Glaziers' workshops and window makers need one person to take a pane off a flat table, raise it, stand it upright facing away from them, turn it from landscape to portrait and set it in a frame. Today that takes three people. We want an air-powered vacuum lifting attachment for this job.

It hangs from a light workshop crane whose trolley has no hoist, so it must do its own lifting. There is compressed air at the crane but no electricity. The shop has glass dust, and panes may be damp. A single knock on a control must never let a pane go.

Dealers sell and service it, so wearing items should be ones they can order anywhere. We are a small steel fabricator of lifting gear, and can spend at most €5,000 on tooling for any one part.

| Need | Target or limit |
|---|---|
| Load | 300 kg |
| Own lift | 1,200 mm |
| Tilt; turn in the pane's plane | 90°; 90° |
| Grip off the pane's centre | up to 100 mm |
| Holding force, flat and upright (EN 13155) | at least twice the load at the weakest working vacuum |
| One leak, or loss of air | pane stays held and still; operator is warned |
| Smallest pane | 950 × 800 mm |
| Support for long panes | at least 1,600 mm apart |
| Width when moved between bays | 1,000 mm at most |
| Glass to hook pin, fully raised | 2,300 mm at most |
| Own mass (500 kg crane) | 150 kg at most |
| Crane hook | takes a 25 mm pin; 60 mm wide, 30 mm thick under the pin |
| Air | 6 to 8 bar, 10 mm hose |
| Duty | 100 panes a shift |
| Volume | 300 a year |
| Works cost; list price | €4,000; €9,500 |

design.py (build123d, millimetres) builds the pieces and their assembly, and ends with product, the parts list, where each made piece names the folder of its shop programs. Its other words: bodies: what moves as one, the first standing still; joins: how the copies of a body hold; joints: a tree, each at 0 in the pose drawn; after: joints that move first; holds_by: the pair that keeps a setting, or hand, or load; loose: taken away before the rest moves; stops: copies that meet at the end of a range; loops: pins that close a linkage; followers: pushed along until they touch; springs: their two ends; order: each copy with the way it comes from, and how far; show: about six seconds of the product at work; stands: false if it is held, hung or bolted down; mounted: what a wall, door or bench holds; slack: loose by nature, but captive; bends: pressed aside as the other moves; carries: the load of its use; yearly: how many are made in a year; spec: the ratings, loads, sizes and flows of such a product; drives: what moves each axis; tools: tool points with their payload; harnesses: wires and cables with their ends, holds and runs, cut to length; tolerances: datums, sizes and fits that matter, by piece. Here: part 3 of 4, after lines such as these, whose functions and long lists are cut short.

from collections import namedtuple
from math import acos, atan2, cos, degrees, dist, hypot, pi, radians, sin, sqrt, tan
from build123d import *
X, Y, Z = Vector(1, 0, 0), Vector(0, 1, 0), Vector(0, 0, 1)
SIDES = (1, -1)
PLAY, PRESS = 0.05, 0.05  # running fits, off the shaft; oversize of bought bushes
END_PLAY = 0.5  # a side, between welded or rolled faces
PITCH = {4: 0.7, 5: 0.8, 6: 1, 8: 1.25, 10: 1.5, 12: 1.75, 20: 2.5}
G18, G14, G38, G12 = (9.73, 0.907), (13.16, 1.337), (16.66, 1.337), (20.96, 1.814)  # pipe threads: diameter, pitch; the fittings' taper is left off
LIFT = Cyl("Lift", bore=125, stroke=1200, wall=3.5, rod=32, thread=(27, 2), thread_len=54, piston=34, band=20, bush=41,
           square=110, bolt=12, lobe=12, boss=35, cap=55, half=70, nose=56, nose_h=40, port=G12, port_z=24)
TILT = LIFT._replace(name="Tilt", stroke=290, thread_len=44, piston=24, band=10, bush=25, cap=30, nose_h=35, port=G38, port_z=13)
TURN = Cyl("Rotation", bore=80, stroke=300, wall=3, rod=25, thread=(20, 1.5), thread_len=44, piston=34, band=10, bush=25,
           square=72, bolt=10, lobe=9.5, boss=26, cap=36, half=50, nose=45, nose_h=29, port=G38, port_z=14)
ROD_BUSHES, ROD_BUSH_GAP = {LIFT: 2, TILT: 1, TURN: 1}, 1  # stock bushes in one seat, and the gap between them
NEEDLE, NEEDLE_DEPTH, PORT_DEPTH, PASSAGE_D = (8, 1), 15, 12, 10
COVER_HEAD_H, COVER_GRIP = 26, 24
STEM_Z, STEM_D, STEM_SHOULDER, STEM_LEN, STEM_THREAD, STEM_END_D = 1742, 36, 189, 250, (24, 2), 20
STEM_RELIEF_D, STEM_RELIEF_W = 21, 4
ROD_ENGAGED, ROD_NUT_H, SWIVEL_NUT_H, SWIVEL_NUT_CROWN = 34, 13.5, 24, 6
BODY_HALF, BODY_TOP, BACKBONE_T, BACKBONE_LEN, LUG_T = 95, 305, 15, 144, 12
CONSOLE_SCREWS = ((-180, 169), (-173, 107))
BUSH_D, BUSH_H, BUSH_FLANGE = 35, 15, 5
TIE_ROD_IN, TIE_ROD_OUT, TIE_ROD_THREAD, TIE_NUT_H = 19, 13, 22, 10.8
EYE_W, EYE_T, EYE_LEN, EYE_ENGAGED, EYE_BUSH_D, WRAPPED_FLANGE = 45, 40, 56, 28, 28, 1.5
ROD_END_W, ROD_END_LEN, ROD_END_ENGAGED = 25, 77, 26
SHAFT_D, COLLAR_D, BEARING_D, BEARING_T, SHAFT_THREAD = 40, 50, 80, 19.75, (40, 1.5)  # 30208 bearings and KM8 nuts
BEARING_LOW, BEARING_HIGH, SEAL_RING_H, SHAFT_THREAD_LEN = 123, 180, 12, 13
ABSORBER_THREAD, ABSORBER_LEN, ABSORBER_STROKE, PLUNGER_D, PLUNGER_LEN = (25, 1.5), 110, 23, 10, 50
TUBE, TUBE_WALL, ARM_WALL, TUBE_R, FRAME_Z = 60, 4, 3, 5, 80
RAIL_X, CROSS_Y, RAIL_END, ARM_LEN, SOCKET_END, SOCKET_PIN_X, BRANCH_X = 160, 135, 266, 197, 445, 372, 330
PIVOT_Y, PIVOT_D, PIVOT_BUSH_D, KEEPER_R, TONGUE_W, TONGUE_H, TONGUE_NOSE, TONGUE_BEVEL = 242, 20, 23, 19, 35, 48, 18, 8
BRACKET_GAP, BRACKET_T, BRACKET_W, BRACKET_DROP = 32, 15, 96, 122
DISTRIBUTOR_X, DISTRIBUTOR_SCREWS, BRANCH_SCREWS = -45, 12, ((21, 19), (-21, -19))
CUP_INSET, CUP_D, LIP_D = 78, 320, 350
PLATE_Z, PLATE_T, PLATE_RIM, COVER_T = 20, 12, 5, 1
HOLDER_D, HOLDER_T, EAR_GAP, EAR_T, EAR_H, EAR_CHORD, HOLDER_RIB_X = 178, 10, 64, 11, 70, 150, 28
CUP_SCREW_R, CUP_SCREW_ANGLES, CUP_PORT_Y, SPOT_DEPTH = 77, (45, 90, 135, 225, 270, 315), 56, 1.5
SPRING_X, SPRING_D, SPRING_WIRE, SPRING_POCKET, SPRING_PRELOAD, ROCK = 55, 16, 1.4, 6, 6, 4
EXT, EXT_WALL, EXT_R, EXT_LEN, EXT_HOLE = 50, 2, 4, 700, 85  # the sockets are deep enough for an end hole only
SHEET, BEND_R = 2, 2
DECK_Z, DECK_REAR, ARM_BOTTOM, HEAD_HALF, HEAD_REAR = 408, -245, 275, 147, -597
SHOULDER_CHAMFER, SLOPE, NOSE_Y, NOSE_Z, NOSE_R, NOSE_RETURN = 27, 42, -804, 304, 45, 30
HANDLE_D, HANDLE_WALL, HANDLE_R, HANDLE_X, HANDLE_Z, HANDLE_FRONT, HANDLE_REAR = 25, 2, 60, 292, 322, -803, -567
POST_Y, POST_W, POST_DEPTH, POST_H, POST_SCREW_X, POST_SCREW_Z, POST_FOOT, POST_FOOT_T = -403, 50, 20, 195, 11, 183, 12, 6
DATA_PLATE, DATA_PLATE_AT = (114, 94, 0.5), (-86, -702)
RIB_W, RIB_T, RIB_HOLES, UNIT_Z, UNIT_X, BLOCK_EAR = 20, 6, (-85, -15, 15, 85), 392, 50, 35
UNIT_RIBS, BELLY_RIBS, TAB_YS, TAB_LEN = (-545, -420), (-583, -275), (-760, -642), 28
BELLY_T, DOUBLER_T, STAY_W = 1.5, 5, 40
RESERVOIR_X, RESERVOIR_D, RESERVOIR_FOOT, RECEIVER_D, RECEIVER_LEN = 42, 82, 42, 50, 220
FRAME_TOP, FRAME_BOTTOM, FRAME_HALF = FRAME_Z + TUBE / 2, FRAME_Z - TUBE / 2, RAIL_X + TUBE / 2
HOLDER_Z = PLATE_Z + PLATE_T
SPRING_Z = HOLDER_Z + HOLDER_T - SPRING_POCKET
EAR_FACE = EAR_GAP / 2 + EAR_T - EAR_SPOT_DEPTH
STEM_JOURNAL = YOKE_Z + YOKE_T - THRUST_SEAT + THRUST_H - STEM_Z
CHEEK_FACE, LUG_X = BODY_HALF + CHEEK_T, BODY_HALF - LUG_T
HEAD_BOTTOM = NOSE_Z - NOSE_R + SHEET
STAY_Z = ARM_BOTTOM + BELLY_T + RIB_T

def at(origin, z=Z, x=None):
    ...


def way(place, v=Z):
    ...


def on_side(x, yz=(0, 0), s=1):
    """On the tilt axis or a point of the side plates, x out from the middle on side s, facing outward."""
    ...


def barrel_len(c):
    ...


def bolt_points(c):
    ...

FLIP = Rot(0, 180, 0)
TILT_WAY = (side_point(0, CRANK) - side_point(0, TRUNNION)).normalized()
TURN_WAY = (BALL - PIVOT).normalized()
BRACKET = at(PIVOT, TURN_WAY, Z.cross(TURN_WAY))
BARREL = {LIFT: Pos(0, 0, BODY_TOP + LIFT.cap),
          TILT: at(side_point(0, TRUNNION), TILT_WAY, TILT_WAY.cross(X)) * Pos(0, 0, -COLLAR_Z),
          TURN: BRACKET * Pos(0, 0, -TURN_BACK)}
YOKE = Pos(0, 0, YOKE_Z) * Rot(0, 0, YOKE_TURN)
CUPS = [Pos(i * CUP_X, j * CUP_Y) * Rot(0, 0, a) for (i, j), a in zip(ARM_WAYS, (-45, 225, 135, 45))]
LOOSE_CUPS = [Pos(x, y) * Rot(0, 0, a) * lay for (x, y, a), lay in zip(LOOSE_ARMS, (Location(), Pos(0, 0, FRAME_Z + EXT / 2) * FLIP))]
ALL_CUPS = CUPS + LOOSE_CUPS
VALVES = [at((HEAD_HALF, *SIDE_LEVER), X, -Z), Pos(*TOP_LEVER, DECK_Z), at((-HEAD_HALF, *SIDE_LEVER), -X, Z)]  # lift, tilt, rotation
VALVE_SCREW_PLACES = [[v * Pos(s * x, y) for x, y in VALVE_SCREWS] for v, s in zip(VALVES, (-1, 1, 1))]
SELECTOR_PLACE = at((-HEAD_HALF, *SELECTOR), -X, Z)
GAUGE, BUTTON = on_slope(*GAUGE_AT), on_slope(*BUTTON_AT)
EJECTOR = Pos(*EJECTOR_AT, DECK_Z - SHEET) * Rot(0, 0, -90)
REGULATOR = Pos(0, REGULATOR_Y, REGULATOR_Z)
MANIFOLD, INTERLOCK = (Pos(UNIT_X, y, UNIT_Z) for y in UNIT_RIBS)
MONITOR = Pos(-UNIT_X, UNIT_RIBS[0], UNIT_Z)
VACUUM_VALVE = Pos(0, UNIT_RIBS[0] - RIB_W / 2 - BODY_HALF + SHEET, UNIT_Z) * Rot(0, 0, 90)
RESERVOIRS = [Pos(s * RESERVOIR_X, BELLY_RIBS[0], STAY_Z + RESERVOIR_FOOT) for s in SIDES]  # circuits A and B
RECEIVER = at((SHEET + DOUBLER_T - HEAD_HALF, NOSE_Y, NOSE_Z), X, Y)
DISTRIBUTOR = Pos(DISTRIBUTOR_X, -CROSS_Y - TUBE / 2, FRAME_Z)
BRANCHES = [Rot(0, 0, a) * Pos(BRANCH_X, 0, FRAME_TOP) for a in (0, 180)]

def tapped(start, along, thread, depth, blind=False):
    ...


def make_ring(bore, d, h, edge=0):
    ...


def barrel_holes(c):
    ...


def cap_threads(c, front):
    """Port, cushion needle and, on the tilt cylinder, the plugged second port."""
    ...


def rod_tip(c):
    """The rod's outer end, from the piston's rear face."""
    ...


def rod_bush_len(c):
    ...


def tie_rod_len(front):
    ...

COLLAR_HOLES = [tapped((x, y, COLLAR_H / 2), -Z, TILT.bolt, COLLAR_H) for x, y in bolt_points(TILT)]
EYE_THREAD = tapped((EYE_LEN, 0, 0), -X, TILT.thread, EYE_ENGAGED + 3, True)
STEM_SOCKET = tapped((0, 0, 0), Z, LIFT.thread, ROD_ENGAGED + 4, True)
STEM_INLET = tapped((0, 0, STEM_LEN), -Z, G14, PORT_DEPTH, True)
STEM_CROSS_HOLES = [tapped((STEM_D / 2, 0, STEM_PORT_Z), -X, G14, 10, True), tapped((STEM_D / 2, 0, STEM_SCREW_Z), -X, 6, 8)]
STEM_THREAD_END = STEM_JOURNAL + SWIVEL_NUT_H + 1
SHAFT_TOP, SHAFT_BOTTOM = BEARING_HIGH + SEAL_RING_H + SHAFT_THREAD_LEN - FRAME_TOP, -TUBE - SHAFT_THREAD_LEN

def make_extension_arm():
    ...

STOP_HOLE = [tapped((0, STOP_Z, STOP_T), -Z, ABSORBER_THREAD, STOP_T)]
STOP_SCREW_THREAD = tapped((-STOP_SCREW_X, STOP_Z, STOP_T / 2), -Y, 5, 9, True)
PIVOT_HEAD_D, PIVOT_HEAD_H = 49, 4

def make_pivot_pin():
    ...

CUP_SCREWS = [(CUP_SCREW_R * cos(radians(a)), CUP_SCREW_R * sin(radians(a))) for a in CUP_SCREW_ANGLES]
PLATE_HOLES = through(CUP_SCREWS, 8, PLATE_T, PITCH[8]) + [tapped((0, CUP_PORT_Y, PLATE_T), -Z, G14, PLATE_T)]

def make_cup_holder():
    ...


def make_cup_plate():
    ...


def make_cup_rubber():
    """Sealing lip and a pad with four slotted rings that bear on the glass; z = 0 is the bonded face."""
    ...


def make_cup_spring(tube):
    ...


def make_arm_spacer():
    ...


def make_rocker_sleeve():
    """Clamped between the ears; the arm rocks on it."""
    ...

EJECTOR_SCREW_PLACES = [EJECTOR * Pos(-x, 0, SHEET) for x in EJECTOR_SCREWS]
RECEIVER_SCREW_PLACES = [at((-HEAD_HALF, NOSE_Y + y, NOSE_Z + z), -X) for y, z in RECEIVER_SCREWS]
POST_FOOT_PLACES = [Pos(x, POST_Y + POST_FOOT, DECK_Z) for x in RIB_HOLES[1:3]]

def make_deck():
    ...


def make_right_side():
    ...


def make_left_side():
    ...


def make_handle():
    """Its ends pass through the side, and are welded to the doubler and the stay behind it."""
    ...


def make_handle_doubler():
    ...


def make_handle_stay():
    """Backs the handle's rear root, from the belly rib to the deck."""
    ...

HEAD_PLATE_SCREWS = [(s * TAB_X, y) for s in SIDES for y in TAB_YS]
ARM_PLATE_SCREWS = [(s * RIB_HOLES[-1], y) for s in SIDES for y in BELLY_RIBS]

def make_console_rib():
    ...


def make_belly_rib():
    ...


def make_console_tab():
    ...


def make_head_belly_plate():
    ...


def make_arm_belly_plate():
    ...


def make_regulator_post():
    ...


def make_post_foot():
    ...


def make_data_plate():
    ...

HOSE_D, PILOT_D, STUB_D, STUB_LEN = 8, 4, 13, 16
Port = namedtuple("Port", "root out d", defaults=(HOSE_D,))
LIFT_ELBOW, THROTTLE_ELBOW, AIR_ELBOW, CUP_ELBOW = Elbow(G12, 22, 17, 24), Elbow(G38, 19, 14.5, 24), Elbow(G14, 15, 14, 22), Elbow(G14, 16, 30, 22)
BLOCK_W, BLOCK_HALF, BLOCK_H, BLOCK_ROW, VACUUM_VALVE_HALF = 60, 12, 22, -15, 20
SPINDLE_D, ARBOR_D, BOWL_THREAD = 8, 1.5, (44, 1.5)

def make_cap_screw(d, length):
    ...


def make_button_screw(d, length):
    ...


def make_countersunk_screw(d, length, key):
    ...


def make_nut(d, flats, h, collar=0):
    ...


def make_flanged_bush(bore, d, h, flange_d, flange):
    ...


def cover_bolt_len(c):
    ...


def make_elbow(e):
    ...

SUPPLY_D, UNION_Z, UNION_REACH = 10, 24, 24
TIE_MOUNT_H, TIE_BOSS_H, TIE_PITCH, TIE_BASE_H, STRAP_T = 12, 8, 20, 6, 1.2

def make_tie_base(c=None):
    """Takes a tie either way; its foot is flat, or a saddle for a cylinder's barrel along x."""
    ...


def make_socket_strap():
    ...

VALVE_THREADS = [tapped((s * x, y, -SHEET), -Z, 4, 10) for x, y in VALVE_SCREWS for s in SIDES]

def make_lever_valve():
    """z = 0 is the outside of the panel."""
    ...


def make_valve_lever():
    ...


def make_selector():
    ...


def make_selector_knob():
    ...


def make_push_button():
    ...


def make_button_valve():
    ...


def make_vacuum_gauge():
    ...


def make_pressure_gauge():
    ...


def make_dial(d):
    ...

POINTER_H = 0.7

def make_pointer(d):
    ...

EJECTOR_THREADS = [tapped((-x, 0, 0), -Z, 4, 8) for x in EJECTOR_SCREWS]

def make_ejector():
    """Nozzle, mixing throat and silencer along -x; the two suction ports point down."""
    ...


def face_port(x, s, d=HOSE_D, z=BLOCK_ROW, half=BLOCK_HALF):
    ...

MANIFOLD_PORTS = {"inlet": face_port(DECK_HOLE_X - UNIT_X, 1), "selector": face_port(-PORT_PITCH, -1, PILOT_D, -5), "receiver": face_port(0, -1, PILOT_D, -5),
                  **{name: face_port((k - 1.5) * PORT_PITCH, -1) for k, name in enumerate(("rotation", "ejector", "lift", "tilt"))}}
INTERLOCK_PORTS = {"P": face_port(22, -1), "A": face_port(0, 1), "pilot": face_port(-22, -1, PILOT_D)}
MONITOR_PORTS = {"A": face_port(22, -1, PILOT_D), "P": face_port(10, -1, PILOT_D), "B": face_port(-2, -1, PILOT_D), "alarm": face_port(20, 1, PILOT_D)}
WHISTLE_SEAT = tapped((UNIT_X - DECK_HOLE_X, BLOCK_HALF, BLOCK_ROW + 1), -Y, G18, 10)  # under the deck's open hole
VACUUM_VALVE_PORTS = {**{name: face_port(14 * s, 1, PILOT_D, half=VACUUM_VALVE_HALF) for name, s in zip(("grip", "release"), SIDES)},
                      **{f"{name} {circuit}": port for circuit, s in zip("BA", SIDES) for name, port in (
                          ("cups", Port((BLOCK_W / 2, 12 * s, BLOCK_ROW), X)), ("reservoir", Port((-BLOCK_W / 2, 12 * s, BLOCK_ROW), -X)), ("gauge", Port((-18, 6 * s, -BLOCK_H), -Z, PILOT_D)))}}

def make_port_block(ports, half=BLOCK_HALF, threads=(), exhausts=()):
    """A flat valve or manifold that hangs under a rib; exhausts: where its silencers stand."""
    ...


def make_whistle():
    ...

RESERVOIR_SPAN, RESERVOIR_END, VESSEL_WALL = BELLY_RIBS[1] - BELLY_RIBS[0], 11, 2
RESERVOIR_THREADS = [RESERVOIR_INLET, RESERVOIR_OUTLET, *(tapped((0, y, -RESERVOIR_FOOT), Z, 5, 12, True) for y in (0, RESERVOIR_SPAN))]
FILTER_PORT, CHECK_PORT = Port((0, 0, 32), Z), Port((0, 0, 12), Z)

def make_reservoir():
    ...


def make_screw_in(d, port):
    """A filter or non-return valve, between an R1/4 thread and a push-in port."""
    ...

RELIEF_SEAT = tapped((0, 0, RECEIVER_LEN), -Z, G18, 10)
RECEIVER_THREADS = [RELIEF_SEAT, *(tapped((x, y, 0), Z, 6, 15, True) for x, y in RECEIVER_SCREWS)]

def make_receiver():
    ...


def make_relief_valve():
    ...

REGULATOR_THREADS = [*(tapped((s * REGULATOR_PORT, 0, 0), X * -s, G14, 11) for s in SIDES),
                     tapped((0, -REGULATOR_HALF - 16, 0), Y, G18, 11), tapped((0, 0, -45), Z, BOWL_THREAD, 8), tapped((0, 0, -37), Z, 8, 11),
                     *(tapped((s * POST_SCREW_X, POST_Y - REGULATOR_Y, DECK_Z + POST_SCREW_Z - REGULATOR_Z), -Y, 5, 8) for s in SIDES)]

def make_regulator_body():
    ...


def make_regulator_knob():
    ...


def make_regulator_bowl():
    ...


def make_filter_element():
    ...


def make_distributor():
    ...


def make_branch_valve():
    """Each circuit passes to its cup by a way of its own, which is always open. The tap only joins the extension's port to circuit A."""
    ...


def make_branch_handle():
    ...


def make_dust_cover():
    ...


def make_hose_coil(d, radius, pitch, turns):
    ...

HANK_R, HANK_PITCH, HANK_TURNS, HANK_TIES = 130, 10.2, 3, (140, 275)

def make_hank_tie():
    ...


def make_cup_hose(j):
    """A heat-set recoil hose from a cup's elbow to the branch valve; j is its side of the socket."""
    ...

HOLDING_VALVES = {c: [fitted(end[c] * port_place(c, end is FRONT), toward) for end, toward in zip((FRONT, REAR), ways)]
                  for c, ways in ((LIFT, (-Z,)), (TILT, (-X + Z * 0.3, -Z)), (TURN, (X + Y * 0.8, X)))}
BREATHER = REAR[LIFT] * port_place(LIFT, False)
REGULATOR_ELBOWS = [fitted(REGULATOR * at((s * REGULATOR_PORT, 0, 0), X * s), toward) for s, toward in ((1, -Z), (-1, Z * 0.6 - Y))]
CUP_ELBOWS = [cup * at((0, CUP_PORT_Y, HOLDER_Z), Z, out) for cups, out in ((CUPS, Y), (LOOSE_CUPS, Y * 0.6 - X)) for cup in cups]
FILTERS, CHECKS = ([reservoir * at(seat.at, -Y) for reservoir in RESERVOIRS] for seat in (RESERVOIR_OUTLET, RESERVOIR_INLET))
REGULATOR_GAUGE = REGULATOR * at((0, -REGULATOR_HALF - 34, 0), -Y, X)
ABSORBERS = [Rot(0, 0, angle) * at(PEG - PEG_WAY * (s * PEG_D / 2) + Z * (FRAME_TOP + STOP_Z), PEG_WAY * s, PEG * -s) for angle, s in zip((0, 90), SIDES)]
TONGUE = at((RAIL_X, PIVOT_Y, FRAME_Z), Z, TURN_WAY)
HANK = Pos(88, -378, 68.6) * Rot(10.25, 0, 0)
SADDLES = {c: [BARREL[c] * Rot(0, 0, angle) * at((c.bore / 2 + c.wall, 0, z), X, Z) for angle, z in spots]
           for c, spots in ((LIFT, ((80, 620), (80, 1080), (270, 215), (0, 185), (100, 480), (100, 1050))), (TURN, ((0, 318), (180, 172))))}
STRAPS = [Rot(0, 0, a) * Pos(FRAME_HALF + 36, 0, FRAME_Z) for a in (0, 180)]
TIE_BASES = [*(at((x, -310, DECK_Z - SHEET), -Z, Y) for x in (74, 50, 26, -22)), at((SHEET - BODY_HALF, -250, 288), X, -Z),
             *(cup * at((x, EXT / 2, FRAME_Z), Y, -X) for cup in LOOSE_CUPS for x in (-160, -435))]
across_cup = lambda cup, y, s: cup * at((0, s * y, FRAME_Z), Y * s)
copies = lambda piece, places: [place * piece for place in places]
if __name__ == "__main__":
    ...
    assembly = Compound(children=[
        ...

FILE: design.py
        *copies(make_flanged_bush(PIVOT_D, PIVOT_BUSH_D + PRESS, BUSH_H, 30, WRAPPED_FLANGE), [TONGUE * at((0, 0, s * TONGUE_H / 2), Z * s) for s in SIDES]),  # Pivot bush
        *copies(make_cap_screw(10, 30), [BRACKET * Pos(x, y, -BRACKET_GAP) for x, y in bolt_points(TURN)]),  # Bracket screw
        Pos(RAIL_X, PIVOT_Y, FRAME_BOTTOM) * make_pivot_pin(),  # Pivot pin-1
        Pos(RAIL_X - KEEPER_R, PIVOT_Y, FRAME_BOTTOM - PIVOT_HEAD_H) * FLIP * make_cap_screw(4, 8),  # Keeper screw with thread lock-1

        *copies(make_cup_holder(), [cup * Pos(0, 0, HOLDER_Z) for cup in ALL_CUPS]),  # Holder
        *copies(make_cup_plate(), [cup * Pos(0, 0, PLATE_Z) for cup in ALL_CUPS]),  # Backing plate
        *copies(make_cup_rubber(), [cup * Pos(0, 0, PLATE_Z) for cup in ALL_CUPS]),  # Suction cup
        *copies(make_dust_cover(), ALL_CUPS),  # Dust cover
        *copies(make_cap_screw(8, 20), [cup * Pos(x, y, HOLDER_Z + HOLDER_T - SPOT_DEPTH) for cup in ALL_CUPS for x, y in CUP_SCREWS]),  # Holder screw
        *copies(make_elbow(CUP_ELBOW), CUP_ELBOWS),  # Vacuum elbow
        *copies(make_cap_screw(10, 90), [across_cup(cup, EAR_FACE, 1) for cup in ALL_CUPS]),  # Rocker screw with thread lock
        *copies(make_rocker_sleeve(), [across_cup(cup, -EAR_GAP / 2, 1) for cup in ALL_CUPS]),  # Rocker sleeve
        *copies(make_ring(14.1, 20, 1.5), [across_cup(cup, TUBE / 2 + END_PLAY, s) for cup in CUPS for s in SIDES]),  # Rocker washer
        *copies(make_cup_spring(TUBE), [cup * Pos(s * SPRING_X, 0, SPRING_Z) for cup in CUPS for s in SIDES]),  # Rocker spring
        *copies(make_extension_arm(), [cup * Pos(0, 0, FRAME_Z) for cup in LOOSE_CUPS]),  # Extension arm
        *copies(make_arm_spacer(), [across_cup(cup, EXT / 2 + END_PLAY, s) for cup in LOOSE_CUPS for s in SIDES]),  # Arm spacer
        *copies(make_cup_spring(EXT), [cup * Pos(s * SPRING_X, 0, SPRING_Z) for cup in LOOSE_CUPS for s in SIDES]),  # Extension arm spring
        at((-35, -334, 38), (0.94, -0.35, 0)) * make_hose_coil(HOSE_D, 34, 10, 16),  # Recoil hose-1
        HANK * make_hose_coil(SUPPLY_D, HANK_R, HANK_PITCH, HANK_TURNS),  # Supply hose-1
        *copies(make_hank_tie(), [HANK * Rot(0, 0, a) * Pos(HANK_R, 0, HANK_PITCH * a / 360) for a in HANK_TIES]),  # Hank tie

        make_deck(),  # Console deck-1
        make_right_side(),  # Right console side-1
        make_left_side(),  # Left console side-1
        *copies(make_handle(), [Pos(0, HANDLE_FRONT, HANDLE_Z) * turn for turn in (Location(), FLIP)]),  # Handle
        *copies(make_console_rib(), [*(Pos(0, y, UNIT_Z) for y in UNIT_RIBS), Pos(0, POST_Y + POST_FOOT, DECK_Z - SHEET - RIB_T), VACUUM_VALVE]),  # Console rib
        *copies(make_belly_rib(), [Pos(0, y, ARM_BOTTOM + BELLY_T) for y in BELLY_RIBS]),  # Belly rib
        *copies(make_handle_doubler(), [at((x, NOSE_Y, NOSE_Z), X, Y) for x in (HEAD_HALF - SHEET - DOUBLER_T, SHEET - HEAD_HALF)]),  # Handle doubler
        *copies(make_handle_stay(), [Pos(s * (BODY_HALF - SHEET - DOUBLER_T / 2), HEAD_REAR + BEND_R + STAY_W / 2, STAY_Z) for s in SIDES]),  # Handle stay
        *copies(make_console_tab(), [at((x, y, HEAD_BOTTOM), Z, X * x) for x, y in HEAD_PLATE_SCREWS]),  # Console tab
        Pos(0, 0, HEAD_BOTTOM - BELLY_T) * make_head_belly_plate(),  # Head belly plate-1
        Pos(0, 0, ARM_BOTTOM) * make_arm_belly_plate(),  # Arm belly plate-1
        *copies(make_button_screw(5, 10), [Pos(*p, HEAD_BOTTOM - BELLY_T) * FLIP for p in HEAD_PLATE_SCREWS] + [Pos(*p, ARM_BOTTOM) * FLIP for p in ARM_PLATE_SCREWS]),  # Belly screw
        *copies(make_cap_screw(8, 25), [on_side(CHEEK_FACE, p, s) for s in SIDES for p in CONSOLE_SCREWS]),  # Console screw
        *copies(make_nut(8, 13, 6.8, 2.4), [on_side(BODY_HALF - SHEET, p, s) * FLIP for s in SIDES for p in CONSOLE_SCREWS]),  # Console lock nut
        Pos(*DATA_PLATE_AT, DECK_Z) * make_data_plate(),  # Data plate-1
        *copies(make_lever_valve(), VALVES),  # Hand valve
        *copies(make_valve_lever(), VALVES),  # Hand valve grip
        *copies(make_button_screw(4, 8), [*sum(VALVE_SCREW_PLACES, []), *EJECTOR_SCREW_PLACES]),  # Valve screw with thread lock
        SELECTOR_PLACE * make_selector(),  # Vacuum selector-1
        SELECTOR_PLACE * make_selector_knob(),  # Selector knob-1
        BUTTON * make_button_valve(),  # Release valve-1
        BUTTON * make_push_button(),  # Release button-1
        *copies(make_ring(22, 38, 7, 1.5), [SELECTOR_PLACE, BUTTON]),  # Bezel nut
        GAUGE * make_vacuum_gauge(),  # Vacuum gauge-1
        GAUGE * make_dial(53),  # Vacuum gauge dial-1
        GAUGE * make_pointer(53),  # Vacuum gauge pointer A-1
        GAUGE * Pos(0, 0, POINTER_H) * make_pointer(53),  # Vacuum gauge pointer B-1
        GAUGE * Pos(0, 0, -SHEET) * FLIP * make_ring(52, 64, 6, 0.8),  # Gauge ring nut-1
        EJECTOR * make_ejector(),  # Ejector-1
        MANIFOLD * make_port_block(MANIFOLD_PORTS),  # Air manifold-1
        INTERLOCK * make_port_block(INTERLOCK_PORTS, exhausts=[face_port(-18, 1)]),  # Lift interlock-1
        MONITOR * make_port_block(MONITOR_PORTS, threads=[WHISTLE_SEAT]),  # Vacuum monitor-1
        MONITOR * at(WHISTLE_SEAT.at, Y, Z) * make_whistle(),  # Whistle-1
        VACUUM_VALVE * make_port_block(VACUUM_VALVE_PORTS, VACUUM_VALVE_HALF, exhausts=[Port((0, 12 * s, -BLOCK_H), -Z) for s in SIDES]),  # Vacuum valve-1
        *copies(make_cap_screw(5, 12), [place * Pos(s * BLOCK_EAR, 0, -RIB_T) * FLIP for place in (MANIFOLD, INTERLOCK, MONITOR, VACUUM_VALVE) for s in SIDES]),  # Unit screw
        *copies(make_reservoir(), RESERVOIRS),  # Vacuum reservoir
        *copies(make_screw_in(24, FILTER_PORT), FILTERS),  # Vacuum filter
        *copies(make_screw_in(15, CHECK_PORT), CHECKS),  # Non-return valve
        *copies(make_countersunk_screw(5, 16, 3), [tank * Pos(0, y, -RESERVOIR_FOOT - RIB_T) * FLIP for tank in RESERVOIRS for y in (0, RESERVOIR_SPAN)]),  # Reservoir screw
        RECEIVER * make_receiver(),  # Air receiver-1
        RECEIVER * Pos(RELIEF_SEAT.at) * make_relief_valve(),  # Relief valve-1
        *copies(make_button_screw(6, 20), RECEIVER_SCREW_PLACES),  # Receiver screw
        Pos(0, POST_Y, DECK_Z) * make_regulator_post(),  # Regulator post-1
        Pos(0, POST_Y, DECK_Z) * make_post_foot(),  # Post foot-1
        *copies(make_button_screw(5, 16), [p * Pos(0, 0, POST_FOOT_T) for p in POST_FOOT_PLACES]),  # Post foot screw
        *copies(make_button_screw(5, 10), [at((s * POST_SCREW_X, POST_Y + SHEET, DECK_Z + POST_SCREW_Z), Y) for s in SIDES]),  # Post screw
        REGULATOR * make_regulator_body(),  # Regulator body-1
        REGULATOR * make_regulator_knob(),  # Regulator knob-1
        REGULATOR * make_regulator_bowl(),  # Regulator bowl-1
        REGULATOR * make_filter_element(),  # Regulator element-1
        *copies(make_elbow(AIR_ELBOW), REGULATOR_ELBOWS),  # Air elbow
        REGULATOR_GAUGE * make_pressure_gauge(),  # Pressure gauge-1
        REGULATOR_GAUGE * make_dial(34),  # Pressure gauge dial-1
        REGULATOR_GAUGE * Rot(0, 0, -90) * make_pointer(34),  # Pressure gauge pointer-1
        DISTRIBUTOR * make_distributor(),  # Vacuum distributor-1
        *copies(make_cap_screw(4, 10), [DISTRIBUTOR * at((s * DISTRIBUTOR_SCREWS, -6, 0), -Y) for s in SIDES]),  # Distributor screw
        *copies(make_branch_valve(), BRANCHES),  # Branch valve
        *copies(make_branch_handle(), BRANCHES),  # Branch valve tap

        *copies(make_cap_screw(4, 12), [branch * Pos(x, y, 8) for branch in BRANCHES for x, y in BRANCH_SCREWS]),  # Branch screw
        *copies(make_tie_base(LIFT), SADDLES[LIFT]),  # Tie saddle 125
        *copies(make_tie_base(TURN), SADDLES[TURN]),  # Tie saddle 80
        *copies(make_tie_base(), TIE_BASES),  # Tie base
        *copies(make_socket_strap(), STRAPS),  # Socket cable tie
        *copies(make_cup_hose(-1), [Rot(0, 0, a) for a in (0, 180)]),  # Cup hose A
        *copies(make_cup_hose(1), [Rot(0, 0, a) for a in (0, 180)]),  # Cup hose B
    ])


# ---------------------------------------------------------------- the product

ORANGE, CAST_GREY, ZINC, BLACK, ALU, BLUE = "#f2761b paint", "#9b9c98 paint", "zinc steel", "blackened steel", "aluminium", "#2a6fd0 plastic"
S235, S355, C45, CRMO, FREE, WEAR = "mild steel S235", "structural steel S355", "steel C45", "alloy steel 42CrMo4", "free-cutting steel 11SMnPb30", "wear steel 450 HB"
A6061, A6063, A356, A380, INOX = "aluminium 6061-T6", "aluminium 6063-T6", "aluminium A356", "aluminium A380", "stainless steel 304"


def n(name, first=1, last=None):
    return [f"{name}-{k}" for k in range(first, (last or first) + 1)]


def ones(*names):
    return [f"{name}-1" for name in names]


def pairs(*names):
    return [copy for name in names for copy in n(name, 1, 2)]


def nth(name, k, each=1):
    return n(name, k * each + 1, (k + 1) * each)


def male(thread, z0, z1):
    d, pitch = thread if isinstance(thread, tuple) else (thread, PITCH[thread])
    return [{"male": True, "d": d, "pitch": pitch, "from": [0, 0, z0], "to": [0, 0, z1]}]


def female(*holes):
    return [{"male": False, "d": h.d, "pitch": h.pitch, "from": Vector(h.at), "to": Vector(h.at) + h.along * h.depth} for h in holes if h.pitch]


def nut_thread(thread, z0, z1):
    return female(tapped((0, 0, z0), Z, thread, z1 - z0))


def stud_threads(length):
    return male(TILT.bolt, 0, TIE_ROD_THREAD) + male(TILT.bolt, length - TIE_ROD_THREAD, length)


def made(material, finish, *names, **more):
    return {name: {"folder": name.lower().replace(" ", "_"), "material": material, "finish": finish, **more} for name in names}


def standard(size, finish, *names):
    return {name: {"bought": size, "finish": finish} for name in names}


def unit(name, what, material, finish, grams, threads=(), **more):
    return {name: {"bought": what, "material": material, "finish": finish, "grams": grams, **({"threads": threads} if threads else {}), **more}}


def cylinder_pieces(c, barrel, front, rear, piston_rod):
    """The parts of one bought cylinder, with the grams of the large ones."""
    part = lambda name, *facts: unit(f"{c.name} {name}", CYLINDER[c], *facts)
    k = c.bore / 125
    size, throttle, grams = {LIFT: ("R1/2", "two-way", 130), TILT: ("R3/8", "supply throttle, exhaust", 90), TURN: ("R3/8", "exhaust", 80)}[c]
    bolts = {} if c is TILT else part("cover bolt", C45, ZINC, round(75 * k * k), male(c.bolt, 0, -cover_bolt_len(c)) + nut_thread(c.bolt, 5, COVER_HEAD_H - 3))
    return {**part("barrel", A6063, "#c4c4c2 aluminium", barrel, () if c is TILT else female(*barrel_holes(c))), **bolts,
            **part("front cap", A380, CAST_GREY, front, female(*cap_threads(c, True))), **part("rear cap", A380, CAST_GREY, rear, female(*cap_threads(c, False))),
            **part("rod", CRMO, "chrome", piston_rod, male(c.thread, rod_tip(c) - c.thread_len, rod_tip(c))),
            **part("guide band", "PA6-GF30", "#d8cfa0 plastic", round(1.3 * k * c.band)), **part("rod bush", "sintered bronze", "bronze", round(0.07 * c.rod * rod_bush_len(c))),
            **part("cushion needle", "brass C360", "#3a352c brass", 6, male(NEEDLE, -1, 3 - NEEDLE_DEPTH)),  # the drag of its O-ring keeps the setting
            **unit(f"{c.name} holding valve", f"pilot-operated check valve {size} with sealant, {throttle} throttle and manual exhaust, push-in 8",
                   "brass C360", "nickel", grams, male(c.port, 1, -9))}


CYLINDER = {c: f"pneumatic cylinder {series}, {c.bore} x {c.stroke}, 12 bar, cushioned, {kind}"
            for c, series, kind in ((LIFT, "ISO 15552", "profile barrel, hoist version with stock seals and long guides of stock bushes and guide strip"), (TURN, "ISO 15552", "profile barrel"),
                                    (TILT, "of short build, to order", f"tie rods, centre trunnion, {barrel_len(TILT) + 2 * TILT.cap} over the caps, ports G3/8, stock seals"))}
HAND_VALVE = "5/3 hand lever valve G1/4, spring-centred, exhaust centre, with push-in elbows and silencers"  # let go, it vents the checks' pilots
SELECTOR_VALVE, BUTTON_VALVE = "5/2 detented selector valve, 22 mm panel mount", "3/2 push-button valve, 22 mm panel mount"
VACUUM_GAUGE = "twin-pointer panel vacuum gauge 52 mm, bezel 62, -100 to 0 kPa, red above -60"
FILTER_REGULATOR = "filter-regulator G1/4, 0.5 to 8.5 bar, with gauge and bracket"
BRANCH_VALVE = "vacuum branch block with two through ways, and a shut-off tap for a third, self-sealing outlet"
ABSORBER = f"low-speed hydraulic shock absorber M25 x 1.5, stroke {ABSORBER_STROKE}, 210 J, with return spring and stop face"
THRUST, TAPER, SPHERICAL = "thrust ball bearing 51106, 30 x 47 x 11", "taper roller bearing 30208, 40 x 80 x 19.75", "spherical rod end bearing ISO 8139 M20 x 1.5"
TRUNNION_BEARING = "maintenance-free spherical plain bearing GE25, 25 x 42 x 20"
SUCTION_CUP = f"catalogue suction cup {CUP_D} mm, lip {LIP_D}, nitrile on an aluminium plate with M8 threads and a G1/4 port"
WHITE, DARK, GREY = "#eeeeea plastic", "#151515 plastic", "#8d8f8c plastic"

PIECES = {
    **cylinder_pieces(LIFT, 10700, 1650, 1600, 10000), **cylinder_pieces(TILT, 1250, 1550, 1450, 3300), **cylinder_pieces(TURN, 1600, 550, 520, 2050),
    **unit("Trunnion collar", CYLINDER[TILT], "ductile iron", CAST_GREY, 2600, female(*COLLAR_HOLES)),
    **unit("Lower tie rod", CYLINDER[TILT], C45, ZINC, 190, stud_threads(tie_rod_len(True))), **unit("Upper tie rod", CYLINDER[TILT], C45, ZINC, 165, stud_threads(tie_rod_len(False))),
    **unit("Tie rod nut", CYLINDER[TILT], C45, ZINC, 15, nut_thread(TILT.bolt, 0, TIE_NUT_H)), **unit("Port plug", CYLINDER[TILT], C45, BLACK, 13, male(G38, -2, -11)),
    **made(S355, "#6f706c steel", "Yoke base", "Yoke leg"),
    **made(CRMO, BLACK, "Swivel stem", threads=female(STEM_SOCKET, STEM_INLET, *STEM_CROSS_HOLES) + male(STEM_THREAD, STEM_JOURNAL + STEM_RELIEF_W, STEM_THREAD_END)),
    **made(CRMO, ZINC, "Trolley pin", "Crank pin", "Stop bar"), **made(CRMO, ORANGE, "Hinge pin", "Pivot pin"),
    **made(CRMO, ZINC, "Rotation shaft", threads=male(SHAFT_THREAD, SHAFT_TOP - SHAFT_THREAD_LEN, SHAFT_TOP) + male(SHAFT_THREAD, SHAFT_BOTTOM + SHAFT_THREAD_LEN, SHAFT_BOTTOM)),
    **made(C45, BLACK, "Tilt rod eye", threads=female(EYE_THREAD)),
    **made(C45, ZINC, "Seal ring"), **made(FREE, ZINC, "Rocker sleeve"), **made(A6061, ALU, "Crank spacer", "Arm spacer"),
    **made(S355, ORANGE, "Backbone plate", "Hinge lug", "Lever plate", "Hinge boss", "Crank plate", "Hub", "Bracket plate", "Bracket tongue",
           "Handle doubler", "Handle stay"),
    **made(S235, ORANGE, "Cheek", "Cheek ring", "Long frame tube", "Short frame tube", "Front frame tube", "Rear frame tube", "Spine tube", "Shaft block",
           "Diagonal arm", "Arm socket", "Handle", "Console rib", "Belly rib", "Console tab"),
    **made(S355, ORANGE, "Stop block", threads=female(*STOP_HOLE, STOP_SCREW_THREAD)), **made(WEAR, ORANGE, "Stop peg"),
    **made("steel DC01", ORANGE, "Console deck", "Right console side", "Left console side", "Head belly plate", "Arm belly plate"),
    **made(A356, ALU, "Holder"), **made("spring steel", ZINC, "Rocker spring", "Extension arm spring"),
    **made(INOX, "stainless steel", "Extension arm", "Regulator post", "Post foot"), **made("aluminium 5052-H32", "#8c8e92 aluminium", "Data plate"),

    **standard("ISO4762 M5x12", ZINC, "Clamp screw", "Unit screw"), **standard("ISO4762 M4x10", ZINC, "Distributor screw"), **standard("ISO4762 M4x12", ZINC, "Branch screw"),
    **standard("ISO4762 M4x8", ZINC, "Keeper screw with thread lock"),
    **standard("ISO4762 M6x6", BLACK, "Stem lock screw"), **standard("ISO4762 M8x20", BLACK, "Cheek screw with thread lock", "Holder screw"), **standard("ISO4762 M8x30", BLACK, "Tie mount screw"),
    **standard("ISO4762 M8x25", ZINC, "Console screw"), **standard("ISO4762 M10x30", BLACK, "Stop bar screw"), **standard("ISO4762 M10x30", ZINC, "Bracket screw"),
    **standard("ISO4762 M20x65", BLACK, "Rod end screw"), **standard("ISO10642 M12x35", BLACK, "Lift screw with thread lock"),
    **standard("ISO7380 M5x10", ZINC, "Belly screw", "Post screw"), **standard("ISO7380 M4x8", ZINC, "Valve screw with thread lock"),
    **standard("ISO4762 M10x90", BLACK, "Rocker screw with thread lock"), **standard("ISO7380 M5x16", ZINC, "Post foot screw"),
    **unit("Socket pin", "clevis pin ISO 2341 B 10 x 70 x 3.2 x 61.5", FREE, ZINC, 50), **unit("Socket pin clip", "R-clip of 2 mm spring wire for a 10 mm pin", "spring steel", ZINC, 2.5, flexible=True),
    **standard("ISO7040 M8", ZINC, "Console lock nut"), **standard("ISO7040 M20", BLACK, "Rod end lock nut"),
    **standard("ISO10642 M5x16", ZINC, "Reservoir screw"), **standard("ISO7380 M6x20", ZINC, "Receiver screw"),
    **standard("ISO4035 M20x1.5", ZINC, "Rod lock nut 80"), **standard("ISO7089 M10", ZINC, "Stop bar washer"), **standard("ISO7089 M8", ZINC, "Tie mount washer"),
    **unit("Rocker washer", "support washer DIN 988 14 x 20 x 1.5", "spring steel", "steel", 2),
    **unit("Swivel lock nut", "all-metal prevailing-torque lock nut ISO 10513 M24 x 2", C45, BLACK, 115, nut_thread(STEM_THREAD, 0, SWIVEL_NUT_H)),
    **unit("Rod lock nut 125", "thin nut ISO 8675 M27 x 2", C45, ZINC, 90, nut_thread(LIFT.thread, 0, ROD_NUT_H)),
    **unit("Slotted lock nut", "lock nut KM8, M40 x 1.5", C45, "steel", 85, nut_thread(SHAFT_THREAD, 0, 9)), **unit("Tab washer", "tab washer MB8", S235, "steel", 10),
    **unit("Pin circlip", "circlip DIN 471 25", "spring steel", BLACK, 3, flexible=True), **unit("Stem circlip", "circlip DIN 471 20", "spring steel", BLACK, 1.5),
    **unit("Cheek pin", "spring pin ISO 8752 6 x 20", "spring steel", ORANGE, 3),  # touched up with paint once driven
    **unit("Hose clamp", "polypropylene hose clamp DIN 3015 on its plate", "PP", "#2f5a47 plastic", 50),
    **unit("Tie mount", "three-way cable tie mount M8", "PA6", DARK, 14, nut_thread(8, -TIE_BOSS_H, TIE_MOUNT_H)),
    **unit("Tie base", "self-adhesive cable tie mount 20 x 20", "PA6", DARK, 1),
    **unit("Tie saddle 125", "self-adhesive cable tie saddle for tube 132", "PA6", GREY, 1), **unit("Tie saddle 80", "self-adhesive cable tie saddle for tube 86", "PA6", GREY, 1),
    **unit("Socket cable tie", "double-loop cable tie 4.8", "PA6", WHITE, 2, flexible=True), **unit("Hank tie", "cable tie 3.6", "PA6", WHITE, 0.5, flexible=True),
    **unit("Thrust washer", "thrust washer ISO 6525 26 x 44 x 1.5", C45, "steel", 10),
    **unit("Swivel bush", "wrapped bronze bush 30 x 34 x 12", "phosphor bronze", "bronze", 21),
    **unit("Flanged bush", "flanged graphite-plugged bronze bush 25 E7 x 35 r6 x 20, flange 45 x 5", "phosphor bronze", "#4a4238 bronze", 98),  # pressed in, it closes to 25.02
    **unit("Eye bush", "flanged wrapped bronze bush 25 x 28 x 16.5, flange 35 x 1.5", "phosphor bronze", "bronze", 22),  # wrapped bushes have their bores once pressed in
    **unit("Pivot bush", "flanged wrapped bronze bush 20 x 23 x 16.5, flange 30 x 1.5", "phosphor bronze", "bronze", 18),
    **unit("Thrust bearing seat ring", THRUST, "bearing steel 100Cr6", "steel", 32), **unit("Thrust bearing shaft ring", THRUST, "bearing steel 100Cr6", "steel", 32),
    **unit("Hub bearing outer ring", TAPER, "bearing steel 100Cr6", "steel", 150), **unit("Hub bearing inner ring", TAPER, "bearing steel 100Cr6", "steel", 270),
    **unit("Trunnion bearing", TRUNNION_BEARING, "bearing steel 100Cr6", BLACK, 55), **unit("Trunnion ball", TRUNNION_BEARING, "bearing steel 100Cr6", BLACK, 60),
    **unit("Hub seal", "rotary shaft lip seal 50 x 80 x 8", "rubber NBR", "black rubber", 35),
    **unit("Rod end", SPHERICAL, C45, ZINC, 320, nut_thread(TURN.thread, 0, ROD_END_ENGAGED + 7)), **unit("Rod end ball", SPHERICAL, "bearing steel 100Cr6", "chrome", 90),
    **unit("Tilt buffer", "polyurethane buffer 25 with M8 stud", C45, DARK, 18, male(8, 0, -12)),  # only its stud and disc are steel
    **unit("Stop sleeve", "polyurethane buffer sleeve 30 x 40, tight on a 20 bar", "TPU", DARK, 19),
    **unit("Shock absorber", ABSORBER, C45, BLACK, 310, male(ABSORBER_THREAD, 0, -ABSORBER_LEN)), **unit("Absorber plunger", ABSORBER, "bearing steel 100Cr6", "chrome", 35),
    **standard("ISO4762 M5x16", ZINC, "Absorber clamp screw"),
    **unit("Lift breather", "breather plug R1/2 with sintered filter", "brass C360", "brass", 18, male(LIFT.port, 0, -9)),
    **unit("Air elbow", "push-in elbow fitting R1/4 x 8 with sealant", "brass C360", WHITE, 20, male(G14, 1, -9)),
    **unit("Stem elbow", "heavy push-in elbow fitting R1/4 x 8 with sealant", "brass C360", "nickel", 32, male(G14, 1, -9)),
    **unit("Vacuum elbow", "long push-in elbow fitting R1/4 x 8 with sealant", "brass C360", "#e0562c plastic", 28, male(G14, 1, -9)),
    **unit("Rotary union", "ball-bearing rotary elbow R1/4 with sealant, push-in 10", "brass C360", "nickel", 60, male(G14, 1, -9)),  # its head turns with the hose
    **unit("Hand valve", HAND_VALVE, A6061, ALU, 280, female(*VALVE_THREADS)), **unit("Hand valve grip", HAND_VALVE, "PA6", DARK, 30),
    **unit("Vacuum selector", SELECTOR_VALVE, A6061, ALU, 130, male((22, 1.5), 0, 7)), **unit("Selector knob", SELECTOR_VALVE, "PA6", DARK, 5),
    **unit("Release valve", BUTTON_VALVE, A6061, ALU, 80, male((22, 1.5), 0, 7)), **unit("Release button", BUTTON_VALVE, "PA6", "#e0312b plastic", 3),
    **unit("Bezel nut", "panel bezel nut M22 x 1.5", "PA6", WHITE, 6, nut_thread((22, 1.5), 0, 7)),
    **unit("Vacuum gauge", VACUUM_GAUGE, S235, DARK, 110, male((52, 1.5), 0, -12)), **unit("Vacuum gauge dial", VACUUM_GAUGE, A6061, WHITE, 8),
    **unit("Vacuum gauge pointer A", VACUUM_GAUGE, A6061, DARK, 0.2), **unit("Vacuum gauge pointer B", VACUUM_GAUGE, A6061, DARK, 0.2),
    **unit("Gauge ring nut", "panel ring nut M52 x 1.5", "PA6", DARK, 7, nut_thread((52, 1.5), 0, 6)),
    **unit("Ejector", "venturi vacuum ejector, nozzle 1.5 mm, -85 kPa at 5 bar, with silencer", A6061, ALU, 85, female(*EJECTOR_THREADS)),
    **unit("Air manifold", "air manifold with inlet check valve, six push-in outlets", A6061, ALU, 130),
    **unit("Lift interlock", "3/2 air-piloted valve, normally open, push-in 8", A6061, ALU, 120),
    **unit("Vacuum monitor", "twin vacuum-piloted 3/2 valve, opens when either input is weaker than -60 kPa", A6061, ALU, 120, female(WHISTLE_SEAT)),
    **unit("Whistle", "pneumatic warning whistle R1/8 with sealant, 90 dB", "brass C360", "brass", 35, male(G18, 1, -7)),
    **unit("Air receiver", "air receiver 0.3 l, 10 bar, with inlet check valve", A6061, ALU, 320, female(*RECEIVER_THREADS)),
    **unit("Relief valve", "safety relief valve R1/8 with sealant, 9 bar, lifts by hand to empty the receiver", "brass C360", "brass", 25, male(G18, 1, -7)),
    **unit("Vacuum valve", "twin 3/2 vacuum valve, bistable, air-piloted both ways, with gauge ports and vent filters", A6061, ALU, 190),
    **unit("Vacuum reservoir", "vacuum reservoir 1.4 l", A6061, ALU, 750, female(*RESERVOIR_THREADS)),
    **unit("Non-return valve", "vacuum non-return valve R1/4 with sealant, push-in 8", "brass C360", "nickel", 30, male(G14, 1, -9)),
    **unit("Vacuum filter", "in-line vacuum filter R1/4 with sealant", "PC", WHITE, 25, male(G14, 1, -9)),
    **unit("Regulator body", FILTER_REGULATOR, A380, "#d9d8d0 paint", 330, female(*REGULATOR_THREADS)), **unit("Regulator knob", FILTER_REGULATOR, "ABS", GREY, 25),
    **unit("Regulator bowl", FILTER_REGULATOR, "PC", "clear", 35, male(BOWL_THREAD, -45, -37)), **unit("Regulator element", FILTER_REGULATOR, "PP", "#d8c8b0 plastic", 10, male(8, -37, -29)),
    **unit("Pressure gauge", FILTER_REGULATOR, S235, DARK, 50, male(G18, -18, -26)), **unit("Pressure gauge dial", FILTER_REGULATOR, A6061, WHITE, 4),
    **unit("Pressure gauge pointer", FILTER_REGULATOR, A6061, DARK, 0.1),
    **unit("Vacuum distributor", "vacuum distributor block with two separate galleries, two outlets each", A6061, "#77797a aluminium", 280),
    **unit("Branch valve", BRANCH_VALVE, "brass C360", "nickel", 140), **unit("Branch valve tap", BRANCH_VALVE, "PA6", DARK, 5),
    **unit("Backing plate", SUCTION_CUP, A6061, ALU, 2020, female(*PLATE_HOLES)), **unit("Suction cup", SUCTION_CUP, "rubber NBR", "black rubber", 630),
    **unit("Dust cover", "non-woven dust cover with elastic hem, pulled off before work", "fabric", "#a9cbdc fabric", 8),
    **unit("Cup hose A", "PU recoil hose 8 x 5, 0.9 m, left-hand coil", "TPU", BLUE, 33, flexible=True),
    **unit("Cup hose B", "PU recoil hose 8 x 5, 0.9 m, right-hand coil", "TPU", BLUE, 33, flexible=True),
    **unit("Recoil hose", "PU recoil hose 8 x 5, from the stem to the filter-regulator", "TPU", BLUE, 130),
    **unit("Supply hose", "PU hose 10 x 6.5 in a hank, from the crane to the rotary union", "TPU", BLUE, 135),
}


def rod_parts(c):
    return ones(f"{c.name} rod", f"{c.name} guide band")


def barrel_parts(c):
    closers = ["Trunnion collar-1", *n("Lower tie rod", 1, 4), *n("Upper tie rod", 1, 4), *n("Tie rod nut", 1, 8), *pairs("Port plug")] if c is TILT else n(f"{c.name} cover bolt", 1, 8)
    return [*ones(f"{c.name} barrel", f"{c.name} front cap", f"{c.name} rear cap"), *n(f"{c.name} rod bush", 1, ROD_BUSHES[c]), *pairs(f"{c.name} cushion needle"), *closers]


def holding_valves(c):
    return n(f"{c.name} holding valve", 1, len(HOLDING_VALVES[c]))


def cup_parts(k):
    return [*(nth(name, k)[0] for name in ("Holder", "Backing plate", "Suction cup", "Dust cover", "Vacuum elbow", "Rocker screw with thread lock", "Rocker sleeve")), *nth("Holder screw", k, 6)]


FRAME_WELDMENT = [*ones("Long frame tube", "Short frame tube", "Front frame tube", "Rear frame tube", "Shaft block"), *pairs("Spine tube", "Arm socket", "Stop block"), *n("Diagonal arm", 1, 4)]
DECK_TIES, WALL_TIE, ARM_TIES = n("Tie base", 1, 4), "Tie base-5", (n("Tie base", 6, 7), n("Tie base", 8, 9))
EXTENSIONS = [[*nth("Extension arm", k), *cup_parts(4 + k), *nth("Arm spacer", k, 2), *nth("Extension arm spring", k, 2), *ARM_TIES[k]] for k in range(2)]
PACKED = {"extension 1": EXTENSIONS[0], "supply hose": ["Supply hose-1", *pairs("Hank tie")], "extension 2": EXTENSIONS[1], "recoil hose": ones("Recoil hose")}
REGULATOR_PARTS = ones("Regulator body", "Regulator knob", "Regulator bowl", "Regulator element", "Pressure gauge", "Pressure gauge dial", "Pressure gauge pointer")
GAUGE_PARTS = ones("Vacuum gauge dial", "Vacuum gauge", "Vacuum gauge pointer A", "Vacuum gauge pointer B")
BODIES = {
    "yoke": [*ones("Yoke base", "Trolley pin", "Hose clamp", "Swivel bush", "Thrust bearing seat ring"), *pairs("Yoke leg", "Clamp screw"), *n("Pin circlip", 5, 6)],
    "lift rod": [*rod_parts(LIFT), *ones("Rod lock nut 125", "Swivel stem", "Swivel lock nut", "Stem circlip", "Thrust bearing shaft ring", "Rotary union", "Stem lock screw", "Stem elbow")],
    "body": [*barrel_parts(LIFT), *holding_valves(LIFT), *REGULATOR_PARTS, *GAUGE_PARTS, *DECK_TIES, WALL_TIE,
             *ones("Lift breather", "Backbone plate", "Tilt buffer", "Stop bar", "Hinge pin", "Console deck", "Right console side", "Left console side", "Head belly plate", "Arm belly plate",
                   "Data plate", "Vacuum selector", "Selector knob", "Release valve", "Release button", "Gauge ring nut", "Ejector",
                   "Air manifold", "Lift interlock", "Vacuum monitor", "Whistle", "Vacuum valve", "Air receiver", "Relief valve", "Regulator post", "Post foot",
                   "Tie mount", "Tie mount washer", "Tie mount screw"),
             *pairs("Hinge lug", "Cheek", "Cheek ring", "Trunnion bearing", "Stop sleeve", "Stop bar washer", "Stop bar screw", "Thrust washer", "Pin circlip", "Handle", "Handle doubler",
                    "Handle stay", "Belly rib", "Bezel nut", "Post screw", "Post foot screw", "Air elbow", "Receiver screw", "Vacuum reservoir", "Vacuum filter", "Non-return valve"),
             *(copy for name, count in {"Lift screw with thread lock": 4, "Cheek screw with thread lock": 6, "Cheek pin": 6, "Console rib": 4, "Console tab": 4, "Belly screw": 8,
                                        "Console screw": 4, "Console lock nut": 4, "Hand valve": 3, "Hand valve grip": 3, "Valve screw with thread lock": 11, "Unit screw": 8,
                                        "Reservoir screw": 4, "Tie saddle 125": 6}.items()
               for copy in n(name, 1, count))],
    "lever": [*ones("Crank plate", "Hub", "Stop peg", "Crank pin", "Rod end ball", "Rod end screw", "Rod end lock nut"),
              *pairs("Lever plate", "Hinge boss", "Flanged bush", "Crank spacer", "Hub bearing outer ring", "Hub seal"), *n("Pin circlip", 3, 4)],
    "tilt barrel": [*barrel_parts(TILT), *holding_valves(TILT), *pairs("Trunnion ball")],
    "tilt rod": [*rod_parts(TILT), "Rod lock nut 125-2", "Tilt rod eye-1", *pairs("Eye bush")],
    "frame": [*FRAME_WELDMENT, *ones("Rotation shaft", "Seal ring", "Pivot pin", "Keeper screw with thread lock", "Vacuum distributor"), *n("Branch screw", 1, 4),
              *pairs("Hub bearing inner ring", "Tab washer", "Slotted lock nut", "Shock absorber", "Absorber clamp screw", "Distributor screw",
                     "Branch valve", "Branch valve tap", "Socket cable tie", "Cup hose A", "Cup hose B")],
    "rotation barrel": [*barrel_parts(TURN), *holding_valves(TURN), *ones("Bracket plate", "Bracket tongue"), *pairs("Pivot bush", "Tie saddle 80"), *n("Bracket screw", 1, 4)],
    "rotation rod": [*rod_parts(TURN), *ones("Rod lock nut 80", "Rod end")],
    **{f"plunger {k + 1}": nth("Absorber plunger", k) for k in range(2)},
    **{f"cup {k + 1}": [*cup_parts(k), *nth("Rocker washer", k, 2), *nth("Rocker spring", k, 2)] for k in range(4)},
    **{f"socket pin {k + 1}": [*nth("Socket pin", k), *nth("Socket pin clip", k)] for k in range(2)},
    **PACKED,  # the extensions' cups rock like the other four
}


def joined(kind, firsts, seconds):
    return [[a, b, kind] for a, b in zip(firsts, seconds * (len(firsts) // len(seconds)))]


JOINS = [  # MIG fillets and butts, all round the tubes, made before boring and coating; the stainless post stays bare
    *joined("weld", pairs("Yoke leg"), ones("Yoke base")), *joined("weld", pairs("Hinge lug"), ones("Backbone plate")), *joined("weld", pairs("Cheek ring"), pairs("Cheek")),
    *joined("weld", [*pairs("Lever plate"), "Hub-1", "Stop peg-1"], ones("Crank plate")), *joined("weld", pairs("Hinge boss"), pairs("Lever plate")),
    *joined("weld", [*ones("Front frame tube", "Rear frame tube", "Arm socket"), *n("Diagonal arm", 1, 2)], ones("Long frame tube")),
    *joined("weld", [*ones("Front frame tube", "Rear frame tube"), "Arm socket-2", *n("Diagonal arm", 3, 4)], ones("Short frame tube")),
    *joined("weld", ones("Shaft block", "Rear frame tube"), n("Spine tube", 1)), *joined("weld", ones("Shaft block", "Front frame tube"), n("Spine tube", 2)),
    *joined("weld", pairs("Stop block"), ones("Front frame tube", "Rear frame tube")), *joined("clamp", pairs("Shock absorber"), pairs("Stop block")), ["Console rib-4", "Console rib-1", "weld"],
    *joined("weld", ones("Bracket tongue", "Regulator post"), ones("Bracket plate", "Post foot")),
    *joined("weld", pairs("Handle doubler", "Handle stay"), pairs("Handle")), *joined("weld", pairs("Handle stay"), ones("Console deck")), *joined("weld", pairs("Handle stay"), ones("Belly rib")),
    *joined("weld", [*ones("Console deck", "Handle", "Handle doubler", "Handle stay"), *n("Console rib", 1, 3), *pairs("Belly rib"), *n("Console tab", 1, 2)], ones("Right console side")),
    *joined("weld", ["Console deck-1", "Handle-2", "Handle doubler-2", "Handle stay-2", *n("Console rib", 1, 3), *pairs("Belly rib"), *n("Console tab", 3, 4)], ones("Left console side")),
    *joined("press", pairs("Trunnion bearing", "Flanged bush"), pairs("Cheek", "Hinge boss")), *joined("press", pairs("Eye bush"), ones("Tilt rod eye")), ["Swivel bush-1", "Yoke base-1", "press"],
    *joined("press", pairs("Pivot bush"), ones("Bracket tongue")), *joined("press", pairs("Hub bearing outer ring", "Hub seal"), ones("Hub")),
    *joined("press", n("Cheek pin", 1, 3), n("Hinge lug", 1)), *joined("press", n("Cheek pin", 4, 6), n("Hinge lug", 2)), *joined("press", pairs("Stop sleeve"), ones("Stop bar")),
    *joined("glue", n("Suction cup", 1, 6), n("Backing plate", 1, 6)), ["Data plate-1", "Console deck-1", "glue"],
    *joined("snap", n("Pin circlip", 1, 6), ones("Hinge pin", "Hinge pin", "Crank pin", "Crank pin", "Trolley pin", "Trolley pin")),
    *joined("snap", pairs("Socket pin clip"), pairs("Socket pin")), ["Stem circlip-1", "Swivel stem-1", "snap"],
    *joined("glue", DECK_TIES, ones("Console deck")), [WALL_TIE, "Left console side-1", "glue"], *joined("glue", pairs("Tie saddle 80"), ones("Rotation barrel")),
    *joined("glue", n("Tie saddle 125", 1, 6), ones("Lift barrel")), *(join for k in range(2) for join in joined("glue", ARM_TIES[k], nth("Extension arm", k))),
    *joined("tie", pairs("Socket cable tie"), pairs("Arm socket")), *joined("tie", pairs("Hank tie"), ones("Supply hose")),
    *joined("press", pairs("Cup hose A", "Cup hose B"), pairs("Branch valve")),  # push-in collets grip both ends, at the tap and at the cup
    *joined("snap", n("Dust cover", 1, 6), n("Suction cup", 1, 6)),
    # Knobs, levers and pointers come on their units, and turn, swing or slide there
    *joined("press", ones("Regulator knob", "Selector knob", "Release button"), ones("Regulator body", "Vacuum selector", "Release valve")),
    *joined("press", [*n("Hand valve grip", 1, 3), *pairs("Branch valve tap")], [*n("Hand valve", 1, 3), *pairs("Branch valve")]),
    *joined("press", GAUGE_PARTS[1:], GAUGE_PARTS[:1]), *joined("press", ones("Pressure gauge", "Pressure gauge pointer"), ones("Pressure gauge dial")),
]


def put(names, come=None, travel=100, **more):
    return {"put": [names] if isinstance(names, str) else names, **({"from": come, "travel": travel} if come is not None else {}), **more}


def group(name, *steps):
    return {"group": name, "steps": list(steps)}


def from_both_sides(name, each=1, first=0, axis=X, travel=60):
    return [put(nth(name, first + k, each), axis * s, travel) for k, s in enumerate(SIDES)]


def cylinder_group(c, lock_nut, *fittings):
    return group(f"{c.name.lower()} cylinder", put(barrel_parts(c) + rod_parts(c)), *(put(valve, way(place)) for valve, place in zip(holding_valves(c), HOLDING_VALVES[c])),
                 put(lock_nut, way(BARREL[c])), *fittings)


def cup_group(k):
    up = way(ALL_CUPS[k])
    return group(f"cup {k + 1}", put(nth("Backing plate", k) + nth("Suction cup", k)), put(nth("Holder", k), up), put(nth("Holder screw", k, 6), up), put(nth("Vacuum elbow", k), up),
                 put(nth("Rocker spring", k, 2) if k < 4 else nth("Extension arm spring", k - 4, 2), up))


def cup_steps(k):
    across, up = way(ALL_CUPS[k], Y), way(ALL_CUPS[k])
    washers = from_both_sides("Rocker washer" if k < 4 else "Arm spacer", first=2 * (k % 4), axis=across, travel=20)
    return [put(nth("Rocker sleeve", k), across, 70), *washers, put(f"@cup {k + 1}", -up), put(nth("Rocker screw with thread lock", k), across, 95), put(nth("Dust cover", k), -up, 60)]


YOKE_X = way(YOKE, X)
ORDER = [  # each weldment goes away to be bored and coated before its bushes, screws and units go in
    group("rod eye", put("Tilt rod eye-1"), *from_both_sides("Eye bush")),
    group("bracket", put("Bracket plate-1"), put("Bracket tongue-1", TURN_WAY), *from_both_sides("Pivot bush", axis=Z, travel=30)),
    cylinder_group(LIFT, "Rod lock nut 125-1", put("Lift breather-1", way(BREATHER))), cylinder_group(TILT, "Rod lock nut 125-2", put("@rod eye", TILT_WAY)),
    cylinder_group(TURN, "Rod lock nut 80-1", put("@bracket", TURN_WAY, 450), put(n("Bracket screw", 1, 4), TURN_WAY), put(ones("Rod end", "Rod end ball"), TURN_WAY)),
    group("lever", put("Crank plate-1"), put("Hub-1", Z), put("Stop peg-1", -Z), put(pairs("Lever plate"), Z), *from_both_sides("Hinge boss"), *from_both_sides("Flanged bush"),
          put(ones("Hub bearing outer ring", "Hub bearing inner ring"), -Z), put(["Hub bearing outer ring-2", "Hub bearing inner ring-2"], Z),
          *from_both_sides("Hub seal", axis=-Z), put("Rotation shaft-1", -Z, 120), put("Seal ring-1", Z), put("Tab washer-2", Z), put("Slotted lock nut-2", Z)),
    *(cup_group(k) for k in range(6)),
    group("frame", put("Shaft block-1"), *from_both_sides("Spine tube", axis=Y), put("Front frame tube-1", -Y), put("Rear frame tube-1", Y), put(pairs("Stop block"), Z),
          put("Long frame tube-1", X), put("Short frame tube-1", -X), *from_both_sides("Diagonal arm", 2), *from_both_sides("Arm socket"),
          *(put(nth("Shock absorber", k) + nth("Absorber plunger", k), -way(face), 130) for k, face in enumerate(ABSORBERS)), put(pairs("Absorber clamp screw"), Z),
          put(pairs("Socket pin"), -Y, 75), *from_both_sides("Socket pin clip"),
          put("Vacuum distributor-1", -Y), put(pairs("Distributor screw"), -Y), put(pairs("Branch valve", "Branch valve tap"), Z), put(n("Branch screw", 1, 4), Z),
          put(pairs("Socket cable tie"), in_place="tied")),
    *(group(f"cheek {k + 1}", put(nth("Cheek", k)), put(nth("Cheek ring", k), X * s), put(nth("Trunnion bearing", k) + nth("Trunnion ball", k), X * -s)) for k, s in enumerate(SIDES)),
    group("stop bar", put("Stop bar-1"), *from_both_sides("Stop sleeve", travel=80)),
    group("hank", put("Supply hose-1"), put(pairs("Hank tie"), in_place="tied")),
    group("post", put("Post foot-1"), put("Regulator post-1", Z)),
    *(group(f"reservoir {k + 1}", put(nth("Vacuum reservoir", k)), put(nth("Non-return valve", k), -Y), put(nth("Vacuum filter", k), -Y)) for k in range(2)),
    group("monitor", put("Vacuum monitor-1"), put("Whistle-1", Y)), group("receiver", put("Air receiver-1"), put("Relief valve-1", X)),
    group("console", put("Console deck-1"), put("Right console side-1", X), put("Left console side-1", -X),
          *from_both_sides("Handle doubler", axis=-X), *from_both_sides("Handle stay", axis=-X), put(n("Console rib", 1, 3), -Z, 160), put("Console rib-4", -Z, 160),
          put(pairs("Belly rib"), -Z), put(n("Console tab", 1, 4), -Z),
          *from_both_sides("Handle"), put("Data plate-1", Z), put(DECK_TIES, -Z, 140), put(WALL_TIE, X, 20),
          put("@post", Z), put(pairs("Post foot screw"), Z, 220),
          put(ones("Release valve", "Release button"), path=[way(BUTTON) * -20, Y * 60, Z * -160]), put("Bezel nut-2", way(BUTTON)),
          put(GAUGE_PARTS, way(GAUGE)), put("Gauge ring nut-1", -way(GAUGE), 200),
          put("@receiver", path=[X * 10, Y * 100, Z * -100]), put(pairs("Receiver screw"), -X, 40),
          put(ones("Vacuum selector", "Selector knob"), path=[X * 40, Z * -160]), put("Bezel nut-1", -X),
          put(["Hand valve-2", "Hand valve grip-2"], -Z, 240), put("Ejector-1", -Z, 160), put([*n("Valve screw with thread lock", 4, 6), *n("Valve screw with thread lock", 10, 11)], Z),
          put(["Hand valve-1", "Hand valve grip-1"], path=[X * -110, Z * -100]), put(n("Valve screw with thread lock", 1, 3), X, 40),
          put(["Hand valve-3", "Hand valve grip-3"], path=[X * 110, Z * -100]), put(n("Valve screw with thread lock", 7, 9), -X, 40),
          put("Vacuum valve-1", -Z, 160), *(put(name, path=[Z * -20, Y * 10, Z * -120]) for name in ("Air manifold-1", "Lift interlock-1", "@monitor")), put(n("Unit screw", 1, 8), -Z, 140),
          put(REGULATOR_PARTS, -Y), put(pairs("Post screw"), Y, 40), *from_both_sides("Air elbow"),
          *(put(f"@reservoir {k + 1}", Y, 420) for k in range(2)), put(n("Reservoir screw", 1, 4), -Z, 40)),
    group("yoke", put("Yoke base-1"), *from_both_sides("Yoke leg", axis=YOKE_X), put("Swivel bush-1", -Z), put("Hose clamp-1", -YOKE_X), put(pairs("Clamp screw"), -YOKE_X)),
    *(group(f"extension {k + 1}", put(nth("Extension arm", k)), *cup_steps(4 + k), put(ARM_TIES[k], way(LOOSE_CUPS[k], Y))) for k in range(2)),
    put("Backbone plate-1"), *from_both_sides("Hinge lug"), put("Tilt buffer-1", -Z), put("@lift cylinder", Z), put(n("Lift screw with thread lock", 1, 4), -Z),
    put("@lever", -Z, 200), put(pairs("Thrust washer"), -Z, 60), put("Hinge pin-1", X, 220), *from_both_sides("Pin circlip"),
    put("@tilt cylinder", Z), put(pairs("Crank spacer"), -Y), put("Crank pin-1", X, 160), *from_both_sides("Pin circlip", first=2),
    put("@cheek 2", -X), put("@stop bar", X, 220), put("@cheek 1", X), *from_both_sides("Cheek pin", 3), *from_both_sides("Cheek screw with thread lock", 3),
    *from_both_sides("Stop bar washer"), *from_both_sides("Stop bar screw"), put("Tie mount-1", Y), put("Tie mount washer-1", X), put("Tie mount screw-1", X),
    put("@console", -Y, 150), *from_both_sides("Console screw", 2), *from_both_sides("Console lock nut", 2, axis=-X, travel=14),
    put("@frame", -Z, 150), put("Tab washer-1", -Z), put("Slotted lock nut-1", -Z),
    put("@rotation cylinder", -TURN_WAY), put("Pivot pin-1", -Z), put("Keeper screw with thread lock-1", -Z), put("Rod end lock nut-1", -Y), put("Rod end screw-1", Z),
    *(step for k in range(4) for step in cup_steps(k)), put(pairs("Cup hose A", "Cup hose B"), in_place="threaded"),  # bent by hand and pushed into their fittings
    put([*pairs("Tie saddle 125"), *n("Tie saddle 125", 5, 6)], Y), put("Tie saddle 125-3", path=[Y * -10, Z * 300]), put(["Tie saddle 125-4", "Tie saddle 80-1"], X), put("Tie saddle 80-2", -X),
    put("Swivel stem-1", Z), put("Stem lock screw-1", -X), put("Stem elbow-1", -X), put("@yoke", Z), put(ones("Thrust bearing seat ring", "Thrust bearing shaft ring"), Z, 200),
    put("Swivel lock nut-1", Z, 200), put("Stem circlip-1", Z, 200),
